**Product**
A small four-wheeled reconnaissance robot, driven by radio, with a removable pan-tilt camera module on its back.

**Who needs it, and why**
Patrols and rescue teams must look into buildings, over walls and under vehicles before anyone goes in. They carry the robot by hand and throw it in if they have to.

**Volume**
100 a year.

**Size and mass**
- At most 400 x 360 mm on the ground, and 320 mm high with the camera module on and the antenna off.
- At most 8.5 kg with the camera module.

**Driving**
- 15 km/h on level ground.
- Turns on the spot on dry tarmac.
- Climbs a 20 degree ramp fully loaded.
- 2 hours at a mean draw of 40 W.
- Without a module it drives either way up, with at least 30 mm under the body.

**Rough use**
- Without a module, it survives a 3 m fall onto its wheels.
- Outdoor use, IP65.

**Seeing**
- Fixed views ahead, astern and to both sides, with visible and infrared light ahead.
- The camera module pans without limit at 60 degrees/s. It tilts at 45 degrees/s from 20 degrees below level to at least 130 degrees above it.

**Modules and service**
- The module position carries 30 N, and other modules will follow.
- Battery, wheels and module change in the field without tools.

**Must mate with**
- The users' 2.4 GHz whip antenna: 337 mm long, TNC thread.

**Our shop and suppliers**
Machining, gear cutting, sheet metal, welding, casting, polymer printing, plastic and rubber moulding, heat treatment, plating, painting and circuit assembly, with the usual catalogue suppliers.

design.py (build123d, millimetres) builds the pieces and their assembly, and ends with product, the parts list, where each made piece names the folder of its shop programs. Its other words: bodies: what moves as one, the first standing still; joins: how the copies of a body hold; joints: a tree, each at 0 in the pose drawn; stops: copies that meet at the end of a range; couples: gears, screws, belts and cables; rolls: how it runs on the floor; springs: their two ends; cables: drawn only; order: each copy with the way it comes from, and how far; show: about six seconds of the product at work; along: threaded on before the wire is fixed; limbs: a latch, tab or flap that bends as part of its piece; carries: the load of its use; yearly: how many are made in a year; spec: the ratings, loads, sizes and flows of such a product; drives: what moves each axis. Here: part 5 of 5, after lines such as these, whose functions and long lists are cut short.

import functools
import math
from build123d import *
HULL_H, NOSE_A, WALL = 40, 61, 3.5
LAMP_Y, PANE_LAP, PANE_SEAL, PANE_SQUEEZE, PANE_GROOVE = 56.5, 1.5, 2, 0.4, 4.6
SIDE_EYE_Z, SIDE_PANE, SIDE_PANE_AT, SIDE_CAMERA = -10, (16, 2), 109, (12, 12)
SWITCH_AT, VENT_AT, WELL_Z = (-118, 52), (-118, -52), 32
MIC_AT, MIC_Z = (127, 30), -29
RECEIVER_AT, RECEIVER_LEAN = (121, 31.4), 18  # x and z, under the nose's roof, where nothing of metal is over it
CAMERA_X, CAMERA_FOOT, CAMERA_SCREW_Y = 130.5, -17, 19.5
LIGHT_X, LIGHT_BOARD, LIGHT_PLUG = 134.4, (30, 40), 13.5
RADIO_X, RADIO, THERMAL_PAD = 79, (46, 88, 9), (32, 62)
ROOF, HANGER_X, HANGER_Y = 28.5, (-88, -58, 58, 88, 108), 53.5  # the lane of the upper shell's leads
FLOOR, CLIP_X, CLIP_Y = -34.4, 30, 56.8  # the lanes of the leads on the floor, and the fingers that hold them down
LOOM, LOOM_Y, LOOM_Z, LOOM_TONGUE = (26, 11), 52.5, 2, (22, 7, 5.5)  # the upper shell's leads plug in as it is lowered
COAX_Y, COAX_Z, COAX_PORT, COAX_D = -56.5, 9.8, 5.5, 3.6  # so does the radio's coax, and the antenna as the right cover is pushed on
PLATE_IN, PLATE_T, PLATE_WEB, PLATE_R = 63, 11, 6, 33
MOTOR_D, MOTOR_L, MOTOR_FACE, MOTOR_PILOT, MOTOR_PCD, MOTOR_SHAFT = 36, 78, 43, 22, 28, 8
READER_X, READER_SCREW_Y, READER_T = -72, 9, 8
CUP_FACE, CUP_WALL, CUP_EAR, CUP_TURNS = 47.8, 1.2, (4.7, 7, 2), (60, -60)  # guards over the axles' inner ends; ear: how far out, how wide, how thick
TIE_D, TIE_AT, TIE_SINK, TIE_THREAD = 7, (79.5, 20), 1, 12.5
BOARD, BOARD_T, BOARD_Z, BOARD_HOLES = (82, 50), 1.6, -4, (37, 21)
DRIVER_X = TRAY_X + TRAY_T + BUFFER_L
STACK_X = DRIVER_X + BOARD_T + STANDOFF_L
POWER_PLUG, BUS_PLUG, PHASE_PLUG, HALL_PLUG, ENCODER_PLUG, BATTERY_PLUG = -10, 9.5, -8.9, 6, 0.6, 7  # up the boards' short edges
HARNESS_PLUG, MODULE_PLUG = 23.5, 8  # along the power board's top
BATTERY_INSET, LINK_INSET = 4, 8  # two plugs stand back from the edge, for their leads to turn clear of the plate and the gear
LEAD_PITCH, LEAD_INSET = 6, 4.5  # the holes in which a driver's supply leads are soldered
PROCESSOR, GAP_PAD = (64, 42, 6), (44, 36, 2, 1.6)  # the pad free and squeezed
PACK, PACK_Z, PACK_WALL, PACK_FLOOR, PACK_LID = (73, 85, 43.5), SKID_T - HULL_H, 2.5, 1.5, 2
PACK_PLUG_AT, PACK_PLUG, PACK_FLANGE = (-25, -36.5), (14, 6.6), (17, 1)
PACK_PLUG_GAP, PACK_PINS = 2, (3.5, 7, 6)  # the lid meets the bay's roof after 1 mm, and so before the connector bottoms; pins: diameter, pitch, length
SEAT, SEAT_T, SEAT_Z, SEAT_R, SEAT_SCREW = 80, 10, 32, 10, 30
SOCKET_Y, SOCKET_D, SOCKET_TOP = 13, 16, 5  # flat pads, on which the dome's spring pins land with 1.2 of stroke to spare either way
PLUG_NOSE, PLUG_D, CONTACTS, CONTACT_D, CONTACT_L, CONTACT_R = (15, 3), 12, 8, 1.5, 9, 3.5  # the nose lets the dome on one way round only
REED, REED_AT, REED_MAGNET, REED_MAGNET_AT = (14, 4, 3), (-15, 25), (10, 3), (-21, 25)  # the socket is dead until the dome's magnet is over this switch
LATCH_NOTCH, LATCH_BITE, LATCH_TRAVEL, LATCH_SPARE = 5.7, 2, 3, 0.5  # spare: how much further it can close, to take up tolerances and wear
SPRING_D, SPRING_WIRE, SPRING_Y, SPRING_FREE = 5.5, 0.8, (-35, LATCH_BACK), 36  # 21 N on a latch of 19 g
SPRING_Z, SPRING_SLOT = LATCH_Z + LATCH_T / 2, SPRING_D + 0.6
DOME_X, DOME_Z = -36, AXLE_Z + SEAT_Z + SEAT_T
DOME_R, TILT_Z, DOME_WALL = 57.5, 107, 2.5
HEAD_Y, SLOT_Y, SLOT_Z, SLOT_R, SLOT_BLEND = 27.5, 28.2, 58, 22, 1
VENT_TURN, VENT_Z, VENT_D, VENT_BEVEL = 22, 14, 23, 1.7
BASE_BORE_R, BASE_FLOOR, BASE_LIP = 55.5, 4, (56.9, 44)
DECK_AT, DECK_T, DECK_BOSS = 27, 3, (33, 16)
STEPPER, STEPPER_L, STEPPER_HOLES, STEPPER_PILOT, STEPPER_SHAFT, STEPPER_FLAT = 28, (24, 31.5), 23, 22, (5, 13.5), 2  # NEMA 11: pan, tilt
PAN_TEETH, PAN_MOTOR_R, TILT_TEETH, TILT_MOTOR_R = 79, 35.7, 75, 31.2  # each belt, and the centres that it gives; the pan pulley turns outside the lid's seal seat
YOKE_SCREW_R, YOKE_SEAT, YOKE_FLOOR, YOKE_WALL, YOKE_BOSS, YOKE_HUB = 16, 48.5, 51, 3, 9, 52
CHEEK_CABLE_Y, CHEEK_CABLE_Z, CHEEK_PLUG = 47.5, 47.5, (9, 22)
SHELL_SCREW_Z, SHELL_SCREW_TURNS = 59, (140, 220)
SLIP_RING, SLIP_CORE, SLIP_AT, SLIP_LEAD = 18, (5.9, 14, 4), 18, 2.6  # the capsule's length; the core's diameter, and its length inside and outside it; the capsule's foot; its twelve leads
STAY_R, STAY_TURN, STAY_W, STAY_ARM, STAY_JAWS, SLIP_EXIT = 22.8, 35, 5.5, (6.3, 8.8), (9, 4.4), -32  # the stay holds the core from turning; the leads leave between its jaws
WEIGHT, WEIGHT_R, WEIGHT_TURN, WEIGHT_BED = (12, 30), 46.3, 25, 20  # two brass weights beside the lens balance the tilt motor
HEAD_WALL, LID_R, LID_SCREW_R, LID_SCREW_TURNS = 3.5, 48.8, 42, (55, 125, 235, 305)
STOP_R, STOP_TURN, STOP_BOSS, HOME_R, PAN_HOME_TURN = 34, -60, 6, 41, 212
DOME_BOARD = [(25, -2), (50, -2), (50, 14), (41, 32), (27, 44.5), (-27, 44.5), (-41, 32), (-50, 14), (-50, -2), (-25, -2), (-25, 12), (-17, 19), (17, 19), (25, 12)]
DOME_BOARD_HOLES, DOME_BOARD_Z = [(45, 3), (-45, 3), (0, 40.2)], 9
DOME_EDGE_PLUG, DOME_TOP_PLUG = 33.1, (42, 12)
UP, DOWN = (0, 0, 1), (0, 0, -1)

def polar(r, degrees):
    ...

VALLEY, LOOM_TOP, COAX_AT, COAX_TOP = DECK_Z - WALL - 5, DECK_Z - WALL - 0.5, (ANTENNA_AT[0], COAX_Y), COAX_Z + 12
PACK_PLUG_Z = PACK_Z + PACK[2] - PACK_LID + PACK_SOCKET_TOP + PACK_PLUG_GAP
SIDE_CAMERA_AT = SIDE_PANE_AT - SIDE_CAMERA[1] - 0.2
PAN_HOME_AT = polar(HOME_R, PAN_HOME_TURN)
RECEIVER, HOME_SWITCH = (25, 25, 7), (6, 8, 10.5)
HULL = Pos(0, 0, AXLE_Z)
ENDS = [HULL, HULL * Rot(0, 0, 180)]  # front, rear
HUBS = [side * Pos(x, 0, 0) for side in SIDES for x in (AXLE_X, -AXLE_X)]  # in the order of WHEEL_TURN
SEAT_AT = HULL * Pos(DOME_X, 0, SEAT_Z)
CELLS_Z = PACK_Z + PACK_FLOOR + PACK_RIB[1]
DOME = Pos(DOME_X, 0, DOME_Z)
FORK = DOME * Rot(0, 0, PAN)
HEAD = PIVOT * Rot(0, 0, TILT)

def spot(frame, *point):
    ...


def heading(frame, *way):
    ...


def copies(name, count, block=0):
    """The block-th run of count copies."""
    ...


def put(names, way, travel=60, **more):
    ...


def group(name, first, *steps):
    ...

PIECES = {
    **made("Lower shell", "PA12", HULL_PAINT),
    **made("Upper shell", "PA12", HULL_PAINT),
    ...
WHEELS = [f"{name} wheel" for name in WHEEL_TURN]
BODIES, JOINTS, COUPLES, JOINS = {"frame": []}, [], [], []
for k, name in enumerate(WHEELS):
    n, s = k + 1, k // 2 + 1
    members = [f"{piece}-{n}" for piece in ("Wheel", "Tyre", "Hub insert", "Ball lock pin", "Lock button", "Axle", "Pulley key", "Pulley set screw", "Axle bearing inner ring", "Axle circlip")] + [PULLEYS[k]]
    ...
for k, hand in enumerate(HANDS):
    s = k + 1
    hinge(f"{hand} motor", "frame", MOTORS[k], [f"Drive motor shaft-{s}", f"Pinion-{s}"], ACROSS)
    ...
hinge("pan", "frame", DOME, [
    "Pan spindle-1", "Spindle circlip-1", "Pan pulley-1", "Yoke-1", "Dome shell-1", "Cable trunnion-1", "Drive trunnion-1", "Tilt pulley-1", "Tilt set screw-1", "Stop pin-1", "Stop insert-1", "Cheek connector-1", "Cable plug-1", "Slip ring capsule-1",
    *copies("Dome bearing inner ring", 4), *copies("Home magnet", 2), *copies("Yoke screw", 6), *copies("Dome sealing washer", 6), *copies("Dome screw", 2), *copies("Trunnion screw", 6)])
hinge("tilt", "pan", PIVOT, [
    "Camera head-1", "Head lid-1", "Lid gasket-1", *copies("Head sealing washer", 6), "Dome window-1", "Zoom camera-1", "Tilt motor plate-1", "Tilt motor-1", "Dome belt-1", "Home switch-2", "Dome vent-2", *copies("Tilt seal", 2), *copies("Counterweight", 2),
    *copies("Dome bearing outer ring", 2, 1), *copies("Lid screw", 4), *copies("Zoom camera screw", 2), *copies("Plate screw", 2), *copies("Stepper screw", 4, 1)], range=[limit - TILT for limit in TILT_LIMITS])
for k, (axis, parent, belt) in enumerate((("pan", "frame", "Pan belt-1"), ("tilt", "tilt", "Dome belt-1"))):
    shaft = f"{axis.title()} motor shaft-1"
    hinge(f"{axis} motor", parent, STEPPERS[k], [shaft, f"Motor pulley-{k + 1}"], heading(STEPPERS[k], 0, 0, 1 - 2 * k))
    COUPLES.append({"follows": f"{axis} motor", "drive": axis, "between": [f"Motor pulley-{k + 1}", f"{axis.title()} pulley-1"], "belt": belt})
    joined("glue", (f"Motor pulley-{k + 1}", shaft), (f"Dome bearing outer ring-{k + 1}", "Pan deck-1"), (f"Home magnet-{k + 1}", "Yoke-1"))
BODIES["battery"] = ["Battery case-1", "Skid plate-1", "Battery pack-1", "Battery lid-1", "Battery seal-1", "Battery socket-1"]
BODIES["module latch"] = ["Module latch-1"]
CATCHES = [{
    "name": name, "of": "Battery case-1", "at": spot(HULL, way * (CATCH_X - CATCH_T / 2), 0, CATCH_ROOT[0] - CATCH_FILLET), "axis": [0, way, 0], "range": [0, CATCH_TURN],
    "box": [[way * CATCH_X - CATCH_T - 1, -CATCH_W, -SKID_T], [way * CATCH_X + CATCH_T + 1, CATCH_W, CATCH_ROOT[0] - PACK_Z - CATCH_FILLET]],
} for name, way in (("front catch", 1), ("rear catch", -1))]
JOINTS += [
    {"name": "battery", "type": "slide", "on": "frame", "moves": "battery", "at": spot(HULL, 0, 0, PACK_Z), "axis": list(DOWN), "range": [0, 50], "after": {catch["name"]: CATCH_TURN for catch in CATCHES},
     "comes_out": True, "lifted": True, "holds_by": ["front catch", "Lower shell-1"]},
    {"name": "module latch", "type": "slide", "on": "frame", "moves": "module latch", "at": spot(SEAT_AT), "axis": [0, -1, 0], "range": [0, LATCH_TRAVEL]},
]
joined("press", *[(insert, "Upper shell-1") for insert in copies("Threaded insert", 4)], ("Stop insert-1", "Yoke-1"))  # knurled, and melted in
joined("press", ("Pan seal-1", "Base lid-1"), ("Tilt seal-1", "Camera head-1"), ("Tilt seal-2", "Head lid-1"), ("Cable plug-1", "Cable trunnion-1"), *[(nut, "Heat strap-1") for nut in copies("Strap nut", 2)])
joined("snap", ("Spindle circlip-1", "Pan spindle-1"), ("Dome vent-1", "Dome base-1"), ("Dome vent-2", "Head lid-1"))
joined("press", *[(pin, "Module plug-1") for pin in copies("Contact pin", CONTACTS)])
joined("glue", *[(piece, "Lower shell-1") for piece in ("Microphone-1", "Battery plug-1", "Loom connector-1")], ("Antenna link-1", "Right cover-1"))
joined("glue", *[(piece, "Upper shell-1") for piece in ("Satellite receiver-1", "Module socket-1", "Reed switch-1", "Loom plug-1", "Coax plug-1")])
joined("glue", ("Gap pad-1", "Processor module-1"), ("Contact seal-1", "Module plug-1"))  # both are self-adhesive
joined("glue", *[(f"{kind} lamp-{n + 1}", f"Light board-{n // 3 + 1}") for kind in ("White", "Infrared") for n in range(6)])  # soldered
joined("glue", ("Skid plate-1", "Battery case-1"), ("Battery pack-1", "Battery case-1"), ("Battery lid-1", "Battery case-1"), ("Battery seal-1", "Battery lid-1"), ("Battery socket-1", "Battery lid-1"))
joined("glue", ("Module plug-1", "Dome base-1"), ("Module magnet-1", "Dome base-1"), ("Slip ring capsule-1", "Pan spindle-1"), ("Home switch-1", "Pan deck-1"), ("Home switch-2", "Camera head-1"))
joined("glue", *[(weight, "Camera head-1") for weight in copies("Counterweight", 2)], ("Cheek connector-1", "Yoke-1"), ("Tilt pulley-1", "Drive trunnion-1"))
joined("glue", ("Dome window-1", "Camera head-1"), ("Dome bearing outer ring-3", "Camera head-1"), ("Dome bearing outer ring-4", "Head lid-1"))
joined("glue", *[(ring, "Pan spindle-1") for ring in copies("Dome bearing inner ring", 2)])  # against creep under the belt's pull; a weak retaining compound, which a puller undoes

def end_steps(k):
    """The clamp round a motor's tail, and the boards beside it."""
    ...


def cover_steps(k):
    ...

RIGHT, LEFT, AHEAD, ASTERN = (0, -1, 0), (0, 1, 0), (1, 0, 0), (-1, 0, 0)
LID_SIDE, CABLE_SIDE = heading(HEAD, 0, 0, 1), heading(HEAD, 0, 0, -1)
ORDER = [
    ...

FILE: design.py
    group("tilt drive", "Tilt motor plate-1", put(["Tilt motor-1", "Tilt motor shaft-1"], CABLE_SIDE, 30), put(copies("Stepper screw", 4, 1), LID_SIDE, 20), put("Motor pulley-2", LID_SIDE, 20)),
    group("head lid", "Head lid-1", put(["Dome bearing inner ring-4", "Dome bearing outer ring-4"], LID_SIDE, 20), put(["Tilt seal-2", "Dome vent-2"], LID_SIDE, 20), put("Drive trunnion-1", LID_SIDE, 30), put("Tilt pulley-1", CABLE_SIDE, 20),
          put("Tilt set screw-1", UP, 40), put("@tilt drive", CABLE_SIDE, 30), {"put": ["Dome belt-1"], "in_place": "wound"}, put(copies("Plate screw", 2), CABLE_SIDE, 40)),
    group("head", "Camera head-1", put(["Dome bearing inner ring-3", "Dome bearing outer ring-3"], CABLE_SIDE, 20), put("Tilt seal-1", CABLE_SIDE, 20), put("Dome window-1", heading(HEAD, 1, 0, 0), 20), put("Home switch-2", LID_SIDE),
          *[{"put": [f"Counterweight-{k + 1}"], "path": [heading(HEAD, *polar(-6.3, turn), 0), heading(HEAD, 0, 0, 50)]} for k, turn in enumerate((WEIGHT_TURN, -WEIGHT_TURN))],
          put("Zoom camera-1", LID_SIDE), put(copies("Head sealing washer", 2, 2), CABLE_SIDE, 20), put(copies("Zoom camera screw", 2), CABLE_SIDE, 30), put("Cable trunnion-1", CABLE_SIDE, 30), put("Cable plug-1", CABLE_SIDE, 20),
          put("Lid gasket-1", LID_SIDE, 20), {"put": ["@head lid"], "path": [heading(HEAD, 0, 0, 2), heading(HEAD, 2, 0, 0), heading(HEAD, 0, 0, 55)]},
          put(copies("Head sealing washer", 4), LID_SIDE, 20), put(copies("Lid screw", 4), LID_SIDE, 20)),
    group("spindle", "Pan spindle-1", put("Pan pulley-1", DOWN, 50), put(["Slip ring capsule-1", "Slip ring core-1"], DOWN, 40)),
    group("deck", "Pan deck-1", put(["Dome bearing inner ring-1", "Dome bearing outer ring-1"], UP, 30), put("Bearing spacer-1", UP, 30), put(["Dome bearing inner ring-2", "Dome bearing outer ring-2"], UP, 20),
          put(["Pan motor-1", "Pan motor shaft-1"], DOWN, 30), put("Home switch-1", UP, 20), put(copies("Stepper screw", 4), UP, 20), put("@spindle", UP), put("Spindle circlip-1", DOWN, 20),
          put("Motor pulley-1", UP, 20), {"put": ["Pan belt-1"], "in_place": "wound"}, put("Slip ring stay-1", DOWN, 30), put("Stay screw-1", UP, 30)),
    group("base lid", "Base lid-1", put("Pan seal-1", UP, 10), put("Base O-ring-1", UP, 10)),
    group("fork", "Yoke-1", put("Home magnet-1", DOWN, 10), put("Home magnet-2", CABLE_SIDE, 10), put("Stop insert-1", CABLE_SIDE, 20), put("Cheek connector-1", UP, 20)),
    group("dome", "Dome base-1", put(copies("Module stud", 2), DOWN, 20), put(copies("Stud nut", 2), UP), put(["Module plug-1", *copies("Contact pin", CONTACTS)], DOWN, 20), put("Contact seal-1", DOWN, 20), put("Module magnet-1", UP),
          put("Dome vent-1", (*polar(1, VENT_TURN), 0), 20),
          put(copies("Board post", 3) + copies("Deck post", 3), UP), put("Dome board-1", UP), put([f"Board screw-{n}" for n in (9, 10, 11)], UP), put("@deck", UP), put(copies("Lid post", 3), UP, 30),
          put("@base lid", UP, 20), put(copies("Dome sealing washer", 3, 2), UP, 20), put(copies("Base lid screw", 3), UP, 20),
          put("@fork", UP, 30), put(copies("Dome sealing washer", 6), UP, 130), put(copies("Yoke screw", 6), UP, 130), put("@head", UP, 130),
          put(copies("Trunnion screw", 3), CABLE_SIDE, 20), put(copies("Trunnion screw", 3, 1), LID_SIDE, 20),
          put("Stop pin-1", CABLE_SIDE, 30), put("Dome shell-1", UP, 140),
          *[put(f"Dome screw-{k + 1}", heading(FORK, *polar(1, turn), 0), 20) for k, turn in enumerate(SHELL_SCREW_TURNS)]),
    {"put": ["@right side"]},
    put(copies("Cross-member", 2) + copies("Tie rod", 2), LEFT, 30),
    put(copies("Frame screw", 4) + copies("Tie screw", 2), RIGHT, 50),
    put("@left side", LEFT, 140),
    put(copies("Frame screw", 4, 1) + copies("Tie screw", 2, 1), LEFT, 50),
    *end_steps(0),
    *end_steps(1),
    put("@lower hull", DOWN, 80),
    put(copies("Sealing washer", 6, 2), DOWN, 20),
    put(copies("Shell screw", 6), DOWN, 20),
    put("@upper hull", UP, 80),
    put(copies("Sealing washer", 22)[-4:], UP, 20),
    put(copies("Shell screw", 10)[-4:], UP, 20),
    put(copies("Nose nut", 4), DOWN, 30),
    put(copies("Nose screw", 4), UP, 50),
    *cover_steps(0),
    *cover_steps(1),
    put("@battery", DOWN),
    *[put(f"@{name}", heading(HUBS[k], 0, 0, 1), 50) for k, name in enumerate(WHEELS)],
    put("@dome", UP, 30, aside={"Module latch-1": [0, -LATCH_TRAVEL, 0]}),
    put("Antenna-1", UP, 30),
]


def cable(d, *runs, finish="black rubber"):
    """Each run is (body, frame, corners); every corner is bent round at a little over three diameters."""
    points = [(body, (frame * Pos(*corner)).position) for body, frame, corners in runs for corner in corners]
    ways = [(b - a).normalized() for (_, a), (_, b) in zip(points, points[1:])]
    through = [(*points[0], ways[0])]
    for (body, at), before, after in zip(points[1:], ways, ways[1:]):
        lead = 3.15 * d * math.tan(math.radians(before.get_angle(after)) / 2)
        through += [(body, at - lead * before, before), (body, at + lead * after, after)]
    through.append((*points[-1], ways[-1]))
    kept = [now for now, last in zip(through, [None] + through) if last is None or (now[1] - last[1]).length > 0.3]
    return {"d": d, "finish": finish, "through": [[body, [round(v, 2) for v in at], [round(v, 4) for v in way]] for body, at, way in kept]}


def laid(d, frame, *corners, finish="black rubber"):
    return cable(d, ("frame", frame, corners), finish=finish)


# Rails: battery 14.8 V (12 to 16.8), 30 A peak, by the main fuse and switch transistors of the power board and a 15 A fuse each to both driver boards;
#   5 V 2 A for processor, cameras, receiver and watchdog; 12 V 1 A from a wide-input converter for radio (0.5 A) and lamps (0.35 A, white or infrared); the module socket by a 2 A resettable fuse
#   and a transistor, which the reed switch turns on.
# Drive motors, 18 A peak: three phase wires and a Hall lead each to the driver board beside them, which reads the encoder of the same side,
#   holds the motor to 7000 rpm and draws at most 12 A.
# Driver boards take CAN and the watchdog's enable line. The main switch cuts every rail, and so stops the drives.
# Cameras, microphone, lamps, radio, receiver and module data go to the processor.
# Every lead of the upper shell lies in its hooks and ends in the loom's plug or the coax plug, which mate as the shell is lowered; the antenna's rigid link
#   mates as the right cover is pushed on. All other leads are plugged from above before that. No lead has a spare loop, and none is in the belts' room but in a closed arm.
# Dome, on the battery rail, 1.3 A at 12 V with both axes moving: its board drives both steppers, reads both home switches and makes the camera's 12 V 0.3 A;
#   the head is fed through a slip ring on the pan axis, and through the hollow trunnion by a lead whose loop takes the half turn of the tilt.
RED, BLACK, GREY = "red plastic", "black plastic", "grey plastic"
EDGE, TOP = BOARD[0] / 2, BOARD_Z + BOARD[1] / 2
DRIVER_TOP, STACK_TOP = DRIVER_X + BOARD_T, STACK_X + BOARD_T
INNER, OUTER, TAIL, LANE = DRIVER_TOP + 2.4, STACK_TOP + 2.4, MOTOR_L - MOTOR_FACE, CUP_FACE - 1.1
CHIP_SIDE, CHIP_FACE = PROCESSOR[0] / 2, STACK_TOP + PROCESSOR[2]
BUS_Z, ENCODER_Z, LOOM_END, LOOM_FOOT, COAX_LEAD = BOARD_Z + BUS_PLUG, BOARD_Z + ENCODER_PLUG, LOOM[0] / 2, LOOM_Z - 14, COAX_TOP - 4.7
REAR, WING_Z = ENDS[1], DOME_BOARD_Z + BOARD_T
CABLES = []
for end in ENDS:
    for k, finish in enumerate((RED, "yellow plastic", "blue plastic")):
        z = BOARD_Z + PHASE_PLUG + 3.5 * (k - 1)
        CABLES.append(laid(1.8, end, (72, TAIL, z + 2.5), (72, LANE, z + 2.5), (INNER, LANE, z), (INNER, EDGE, z), finish=finish))
    CABLES.append(laid(1.8, end, (72, TAIL, BOARD_Z + HALL_PLUG), (72, LANE, BOARD_Z + HALL_PLUG), (INNER, LANE, BOARD_Z + HALL_PLUG), (INNER, EDGE, BOARD_Z + HALL_PLUG), finish=GREY))
    CABLES.append(laid(1.5, end, (READER_X + 6.3, -61, -6), (-48, -61, -6), (-48, -61, FLOOR), (84, -61, FLOOR), (88, -59, -28), (92, -46, -26), (92, -46, ENCODER_Z), (INNER, -46, ENCODER_Z), (INNER, -EDGE, ENCODER_Z), finish=GREY))
for way, finish in ((1, RED), (-1, BLACK)):
    # The battery's leads are 2.5 mm2 and the drives' 1.5 mm2; each runs straight for the length of its plug.
    x, y, z, low = STACK_TOP + 4.2, -1.7 * way - PACK_PLUG_AT[1], BOARD_Z + BATTERY_PLUG - 3.6 * way, PACK_PLUG_Z + 4.5
    over, lane, pin, pad = TIE_AT[1] + 6, 49 + 1.4 * way, BOARD_Z + POWER_PLUG + 2.5 * way, (DRIVER_TOP + 1.3, LEAD_INSET - EDGE, BOARD_Z + POWER_PLUG - way * LEAD_PITCH / 2)
    CABLES += [
        laid(3, REAR, (PACK_PLUG[0] / 2 - PACK_PLUG_AT[0], y, low), (38, y, low), (51, y + 2.5, over), (86, y + 2.5, over), (110.5 + 2.5 * way, 57, over - 3), (x + 1.5 + 3 * way, 57, z), (x, EDGE - BATTERY_INSET, z), finish=finish),
        laid(2.4, REAR, (OUTER + 0.5, LINK_INSET - EDGE, pin - 5 * way), (OUTER + 0.5, 0.4 - LANE, pin - 5 * way), (pad[0], 0.4 - LANE, pad[2]), pad, finish=finish),
        laid(2.4, HULL, (-OUTER, -EDGE, pin), (-OUTER, -55.5 - 2 * way, pin), (-100 - 2.5 * way, -lane, FLOOR), (50, -lane, FLOOR), (100 - 4 * way, 4 - lane, FLOOR), (pad[0] + 3 - 3 * way, -46.3, pad[2]), pad, finish=finish),
    ]
    x, (u, v) = way, polar(PLUG_D / 2, 215 + 10 * way)
    CABLES += [
        cable(3, ("battery", HULL, [(PACK_PLUG_AT[0] + way * PACK_PINS[1] / 2, PACK_PLUG_AT[1] - 0.5, z) for z in (CELLS_Z + 24, PACK_Z + PACK[2] - PACK_LID - 3.2)]), finish=finish),
        laid(1.8, DOME, (u, SOCKET_Y + v, 6.5), (x - 11, -8 - 0.6 * x, 6.5), (-DOME_EDGE_PLUG - x, -20 - 1.8 * x, WING_Z + 1.5), (-DOME_EDGE_PLUG - x, DOME_BOARD[0][1], WING_Z + 1.5), finish=finish),
    ]
for side in (1, -1):
    lane = side * 58.2
    CABLES += [
        laid(2, HULL, (0, side * SIDE_CAMERA_AT, SIDE_EYE_Z), (0, side * (PLATE_IN - 0.8), SIDE_EYE_Z), (24, lane, FLOOR), (105, lane, FLOOR), (123, lane, -3), (117.5, side * CHIP_SIDE, -3)),
        laid(1.6, HULL, (LIGHT_X - 4.5, side * LAMP_Y, LIGHT_PLUG), (119, side * LAMP_Y, LIGHT_PLUG), (119, side * CHIP_SIDE, LIGHT_PLUG), finish=GREY),
    ]
CABLES += [
    laid(1.6, REAR, (OUTER, -EDGE, BUS_Z), (OUTER, -LANE, BUS_Z), (INNER, -LANE, BUS_Z), (INNER, -EDGE, BUS_Z), finish=GREY),
    laid(1.6, HULL, (INNER, -EDGE, BUS_Z), (INNER, -LANE, BUS_Z), (117.5, -LANE, BUS_Z), (117.5, -CHIP_SIDE, BUS_Z), finish=GREY),
    laid(3, HULL, (-OUTER, -HARNESS_PLUG, TOP), (-OUTER, -HARNESS_PLUG, 32), (-126, -42, 29), (-132, -56, -6), (-104, -55, FLOOR), (104, -54.5, FLOOR), (120, -54.5, -12), (117.5, -CHIP_SIDE, -12), finish=GREY),
    laid(2, HULL, (-CAMERA_X, 15, 0), (-CAMERA_X, 54.5, 0), (-104, 54.5, FLOOR), (104, 54.5, FLOOR), (120, 54.5, -10), (117.5, CHIP_SIDE, -10)),
    laid(2, HULL, (CAMERA_X, -15, 5), (CAMERA_X, -28, 5), (CHIP_FACE, -28, 5)),
    laid(1, HULL, (*MIC_AT, MIC_Z + 2.7), (*MIC_AT, -14), (CHIP_FACE, MIC_AT[1], -14), finish=GREY),
    # The loom: radio, receiver, module socket, reed switch and main switch at its plug, processor and power board at its socket.
    laid(3, HULL, (70, RADIO[1] / 2, ROOF), (70, HANGER_Y, ROOF), (42, HANGER_Y - 1, ROOF), (19, LOOM_Y - 2, VALLEY), (LOOM_END, LOOM_Y - 2, VALLEY), finish=GREY),
    laid(1.5, HULL, (RECEIVER_AT[0] - 1, RECEIVER[1] / 2, ROOF + 1), (RECEIVER_AT[0] - 1, 57, ROOF), (42, 57, ROOF), (19, LOOM_Y + 3, VALLEY), (LOOM_END, LOOM_Y + 3, VALLEY), finish=GREY),
    laid(2.8, HULL, (DOME_X, SOCKET_Y, SEAT_Z - 12), (DOME_X, SOCKET_Y, 10.8), (-32, LOOM_Y - 2, 10.8), (-LOOM_END, LOOM_Y - 2, VALLEY)),
    laid(1.2, SEAT_AT, (REED_AT[0] + REED[0] / 2, REED_AT[1], -WALL - REED[2] / 2), (0, REED_AT[1], -WALL - REED[2] / 2), (9, LOOM_Y + 1.2, -15), (17, LOOM_Y + 1.2, VALLEY - SEAT_Z), (-DOME_X - LOOM_END, LOOM_Y + 1.2, VALLEY - SEAT_Z), finish=GREY),
    laid(1.5, HULL, (SWITCH_AT[0] + 5, SWITCH_AT[1], 21), (-108, SWITCH_AT[1], 23), (-102, SWITCH_AT[1], ROOF), (-42, LOOM_Y + 3.5, ROOF), (-19, LOOM_Y + 3.5, VALLEY), (-LOOM_END, LOOM_Y + 3.5, VALLEY), finish=GREY),
    laid(3, HULL, (6, 50.5, LOOM_FOOT), (6, 50.5, FLOOR), (104, 50.5, FLOOR), (119, 50.5, -18), (117.5, CHIP_SIDE, -18), finish=GREY),
    laid(2.4, HULL, (-6, 50.5, LOOM_FOOT), (-6, 50.5, FLOOR), (-104, 50.5, FLOOR), (-125, 46, -8), (-125, 30, 24), (-OUTER, -MODULE_PLUG, 31), (-OUTER, -MODULE_PLUG, TOP), finish=GREY),
    laid(1.8, HULL, (68, -RADIO[1] / 2, ROOF), (68, -52.5, ROOF), (42, -52.5, ROOF), (13, -50, VALLEY), (-10, -49.7, VALLEY), (COAX_AT[0], -44.5, COAX_LEAD), (COAX_AT[0], COAX_Y + 3.5, COAX_LEAD)),
    laid(SLIP_LEAD, DOME, (0, 0, SLIP_AT - SLIP_CORE[2]), (0, 0, BASE_FLOOR + 1.6), (DOME_EDGE_PLUG, DOME_EDGE_PLUG * math.tan(math.radians(SLIP_EXIT)), WING_Z - 3), (DOME_EDGE_PLUG, DOME_BOARD[0][1], WING_Z + 1.5), finish=GREY),
    laid(2, DOME, (STEPPER / 2, -PAN_MOTOR_R, 8), (26, -PAN_MOTOR_R, 8), (32, -20, 23), (*DOME_TOP_PLUG, 23), (*DOME_TOP_PLUG, WING_Z + 4.3), finish=RED),
    laid(1.4, DOME, (*PAN_HOME_AT, DECK_AT + DECK_T), (*PAN_HOME_AT, 22), (-DOME_TOP_PLUG[0], DOME_TOP_PLUG[1], 22), (-DOME_TOP_PLUG[0], DOME_TOP_PLUG[1], WING_Z + 4.3), finish=GREY),
    cable(SLIP_LEAD, ("pan", FORK, [(0, -4.2, SLIP_AT + SLIP_RING), (0, -4.2, 43), (0, 20, CHEEK_CABLE_Z), (0, CHEEK_CABLE_Y - CHEEK_PLUG[0] / 2, CHEEK_CABLE_Z)]), finish=GREY),
    cable(SLIP_LEAD, ("pan", FORK, [(0, CHEEK_CABLE_Y, YOKE_FLOOR + YOKE_WALL + CHEEK_PLUG[1]), (0, CHEEK_CABLE_Y + 2, TILT_Z)]),
          ("tilt", HEAD, [(0, 0, -18), (9, -28, -18), (-12, -28, -17), (-12, 30, -15), (14, 31, -12), (10, 16, -4)]), finish=GREY),
    # The head's twelve cores part at the camera: two pairs go on to the stepper's coils, three to the home switch
    *[cable(1.4, ("tilt", HEAD, [(-6, 16, z), (-6, 27, z), (-39, 27, z), (-39, STEPPER / 2, z)]), finish=finish) for z, finish in ((-7.8, RED), (-6.2, "blue plastic"))],
    cable(1.2, ("tilt", HEAD, [(0, 16, -4), (0, HOME_R, -4), (0, HOME_R, HEAD_WALL - HEAD_Y + HOME_SWITCH[2])]), finish=GREY),
]

product = {
    "name": "Four-wheeled reconnaissance robot with pan-tilt camera dome",
    "yearly": 100,
    "pieces": PIECES,
    "bodies": BODIES,
    "joins": JOINS,
    "joints": JOINTS,
    "couples": COUPLES,
    "limbs": CATCHES,
    "stops": [{"joint": "module latch", "at": at, "between": ["Module latch-1", piece]} for at, piece in ((0, "Module stud-1"), (LATCH_TRAVEL, "Module seat-1"))],
    "springs": [{"copy": "Latch spring-1", "from": ["frame", spot(SEAT_AT, 0, SPRING_Y[0], SPRING_Z)], "to": ["module latch", spot(SEAT_AT, 0, SPRING_Y[1], SPRING_Z)]}],
    "rolls": {"along": list(AHEAD), "wheels": [[name, f"Tyre-{k + 1}"] for k, name in enumerate(WHEELS)]},
    "drives": [
        # The peak is for kerbs and turning on the spot. From rest the drivers ramp to 2.5 N m, and the processor's inertial sensor cuts the torque if the nose lifts.
        *[{"joint": WHEELS[2 * k], "by": [f"Drive motor-{k + 1}", f"Drive motor shaft-{k + 1}"], "rated": 1.5, "peak": 3, "speed": 3000} for k in range(2)],
        {"joint": "pan", "by": ["Pan motor-1", "Pan motor shaft-1"], "rated": 0.14, "peak": 0.16, "speed": 60},
        {"joint": "tilt", "by": ["Tilt motor-1", "Tilt motor shaft-1"], "rated": 0.14, "peak": 0.16, "speed": 45},
    ],
    "cables": CABLES,
    "order": ORDER,
    "show": [
        {"move": {"roll": 400}, "seconds": 1.5},
        {"light": True, "seconds": 0.3},
        {"move": {"pan": 110, "tilt": -45}, "seconds": 1.4},
        {"move": {"pan": -90, "tilt": 60}, "seconds": 1.8},
        {"move": {"pan": 0, "tilt": 0, "roll": 700}, "seconds": 1.4},
    ],
    "carries": [{"on": ["Module seat-1"], "newtons": 30}],
    "spec": {"grams": 6450, "size": [350, 320, None], "volts": 14.8, "watts": 40, "run_hours": 2, "ip": 65, "use": "vehicle, outdoor"},
}
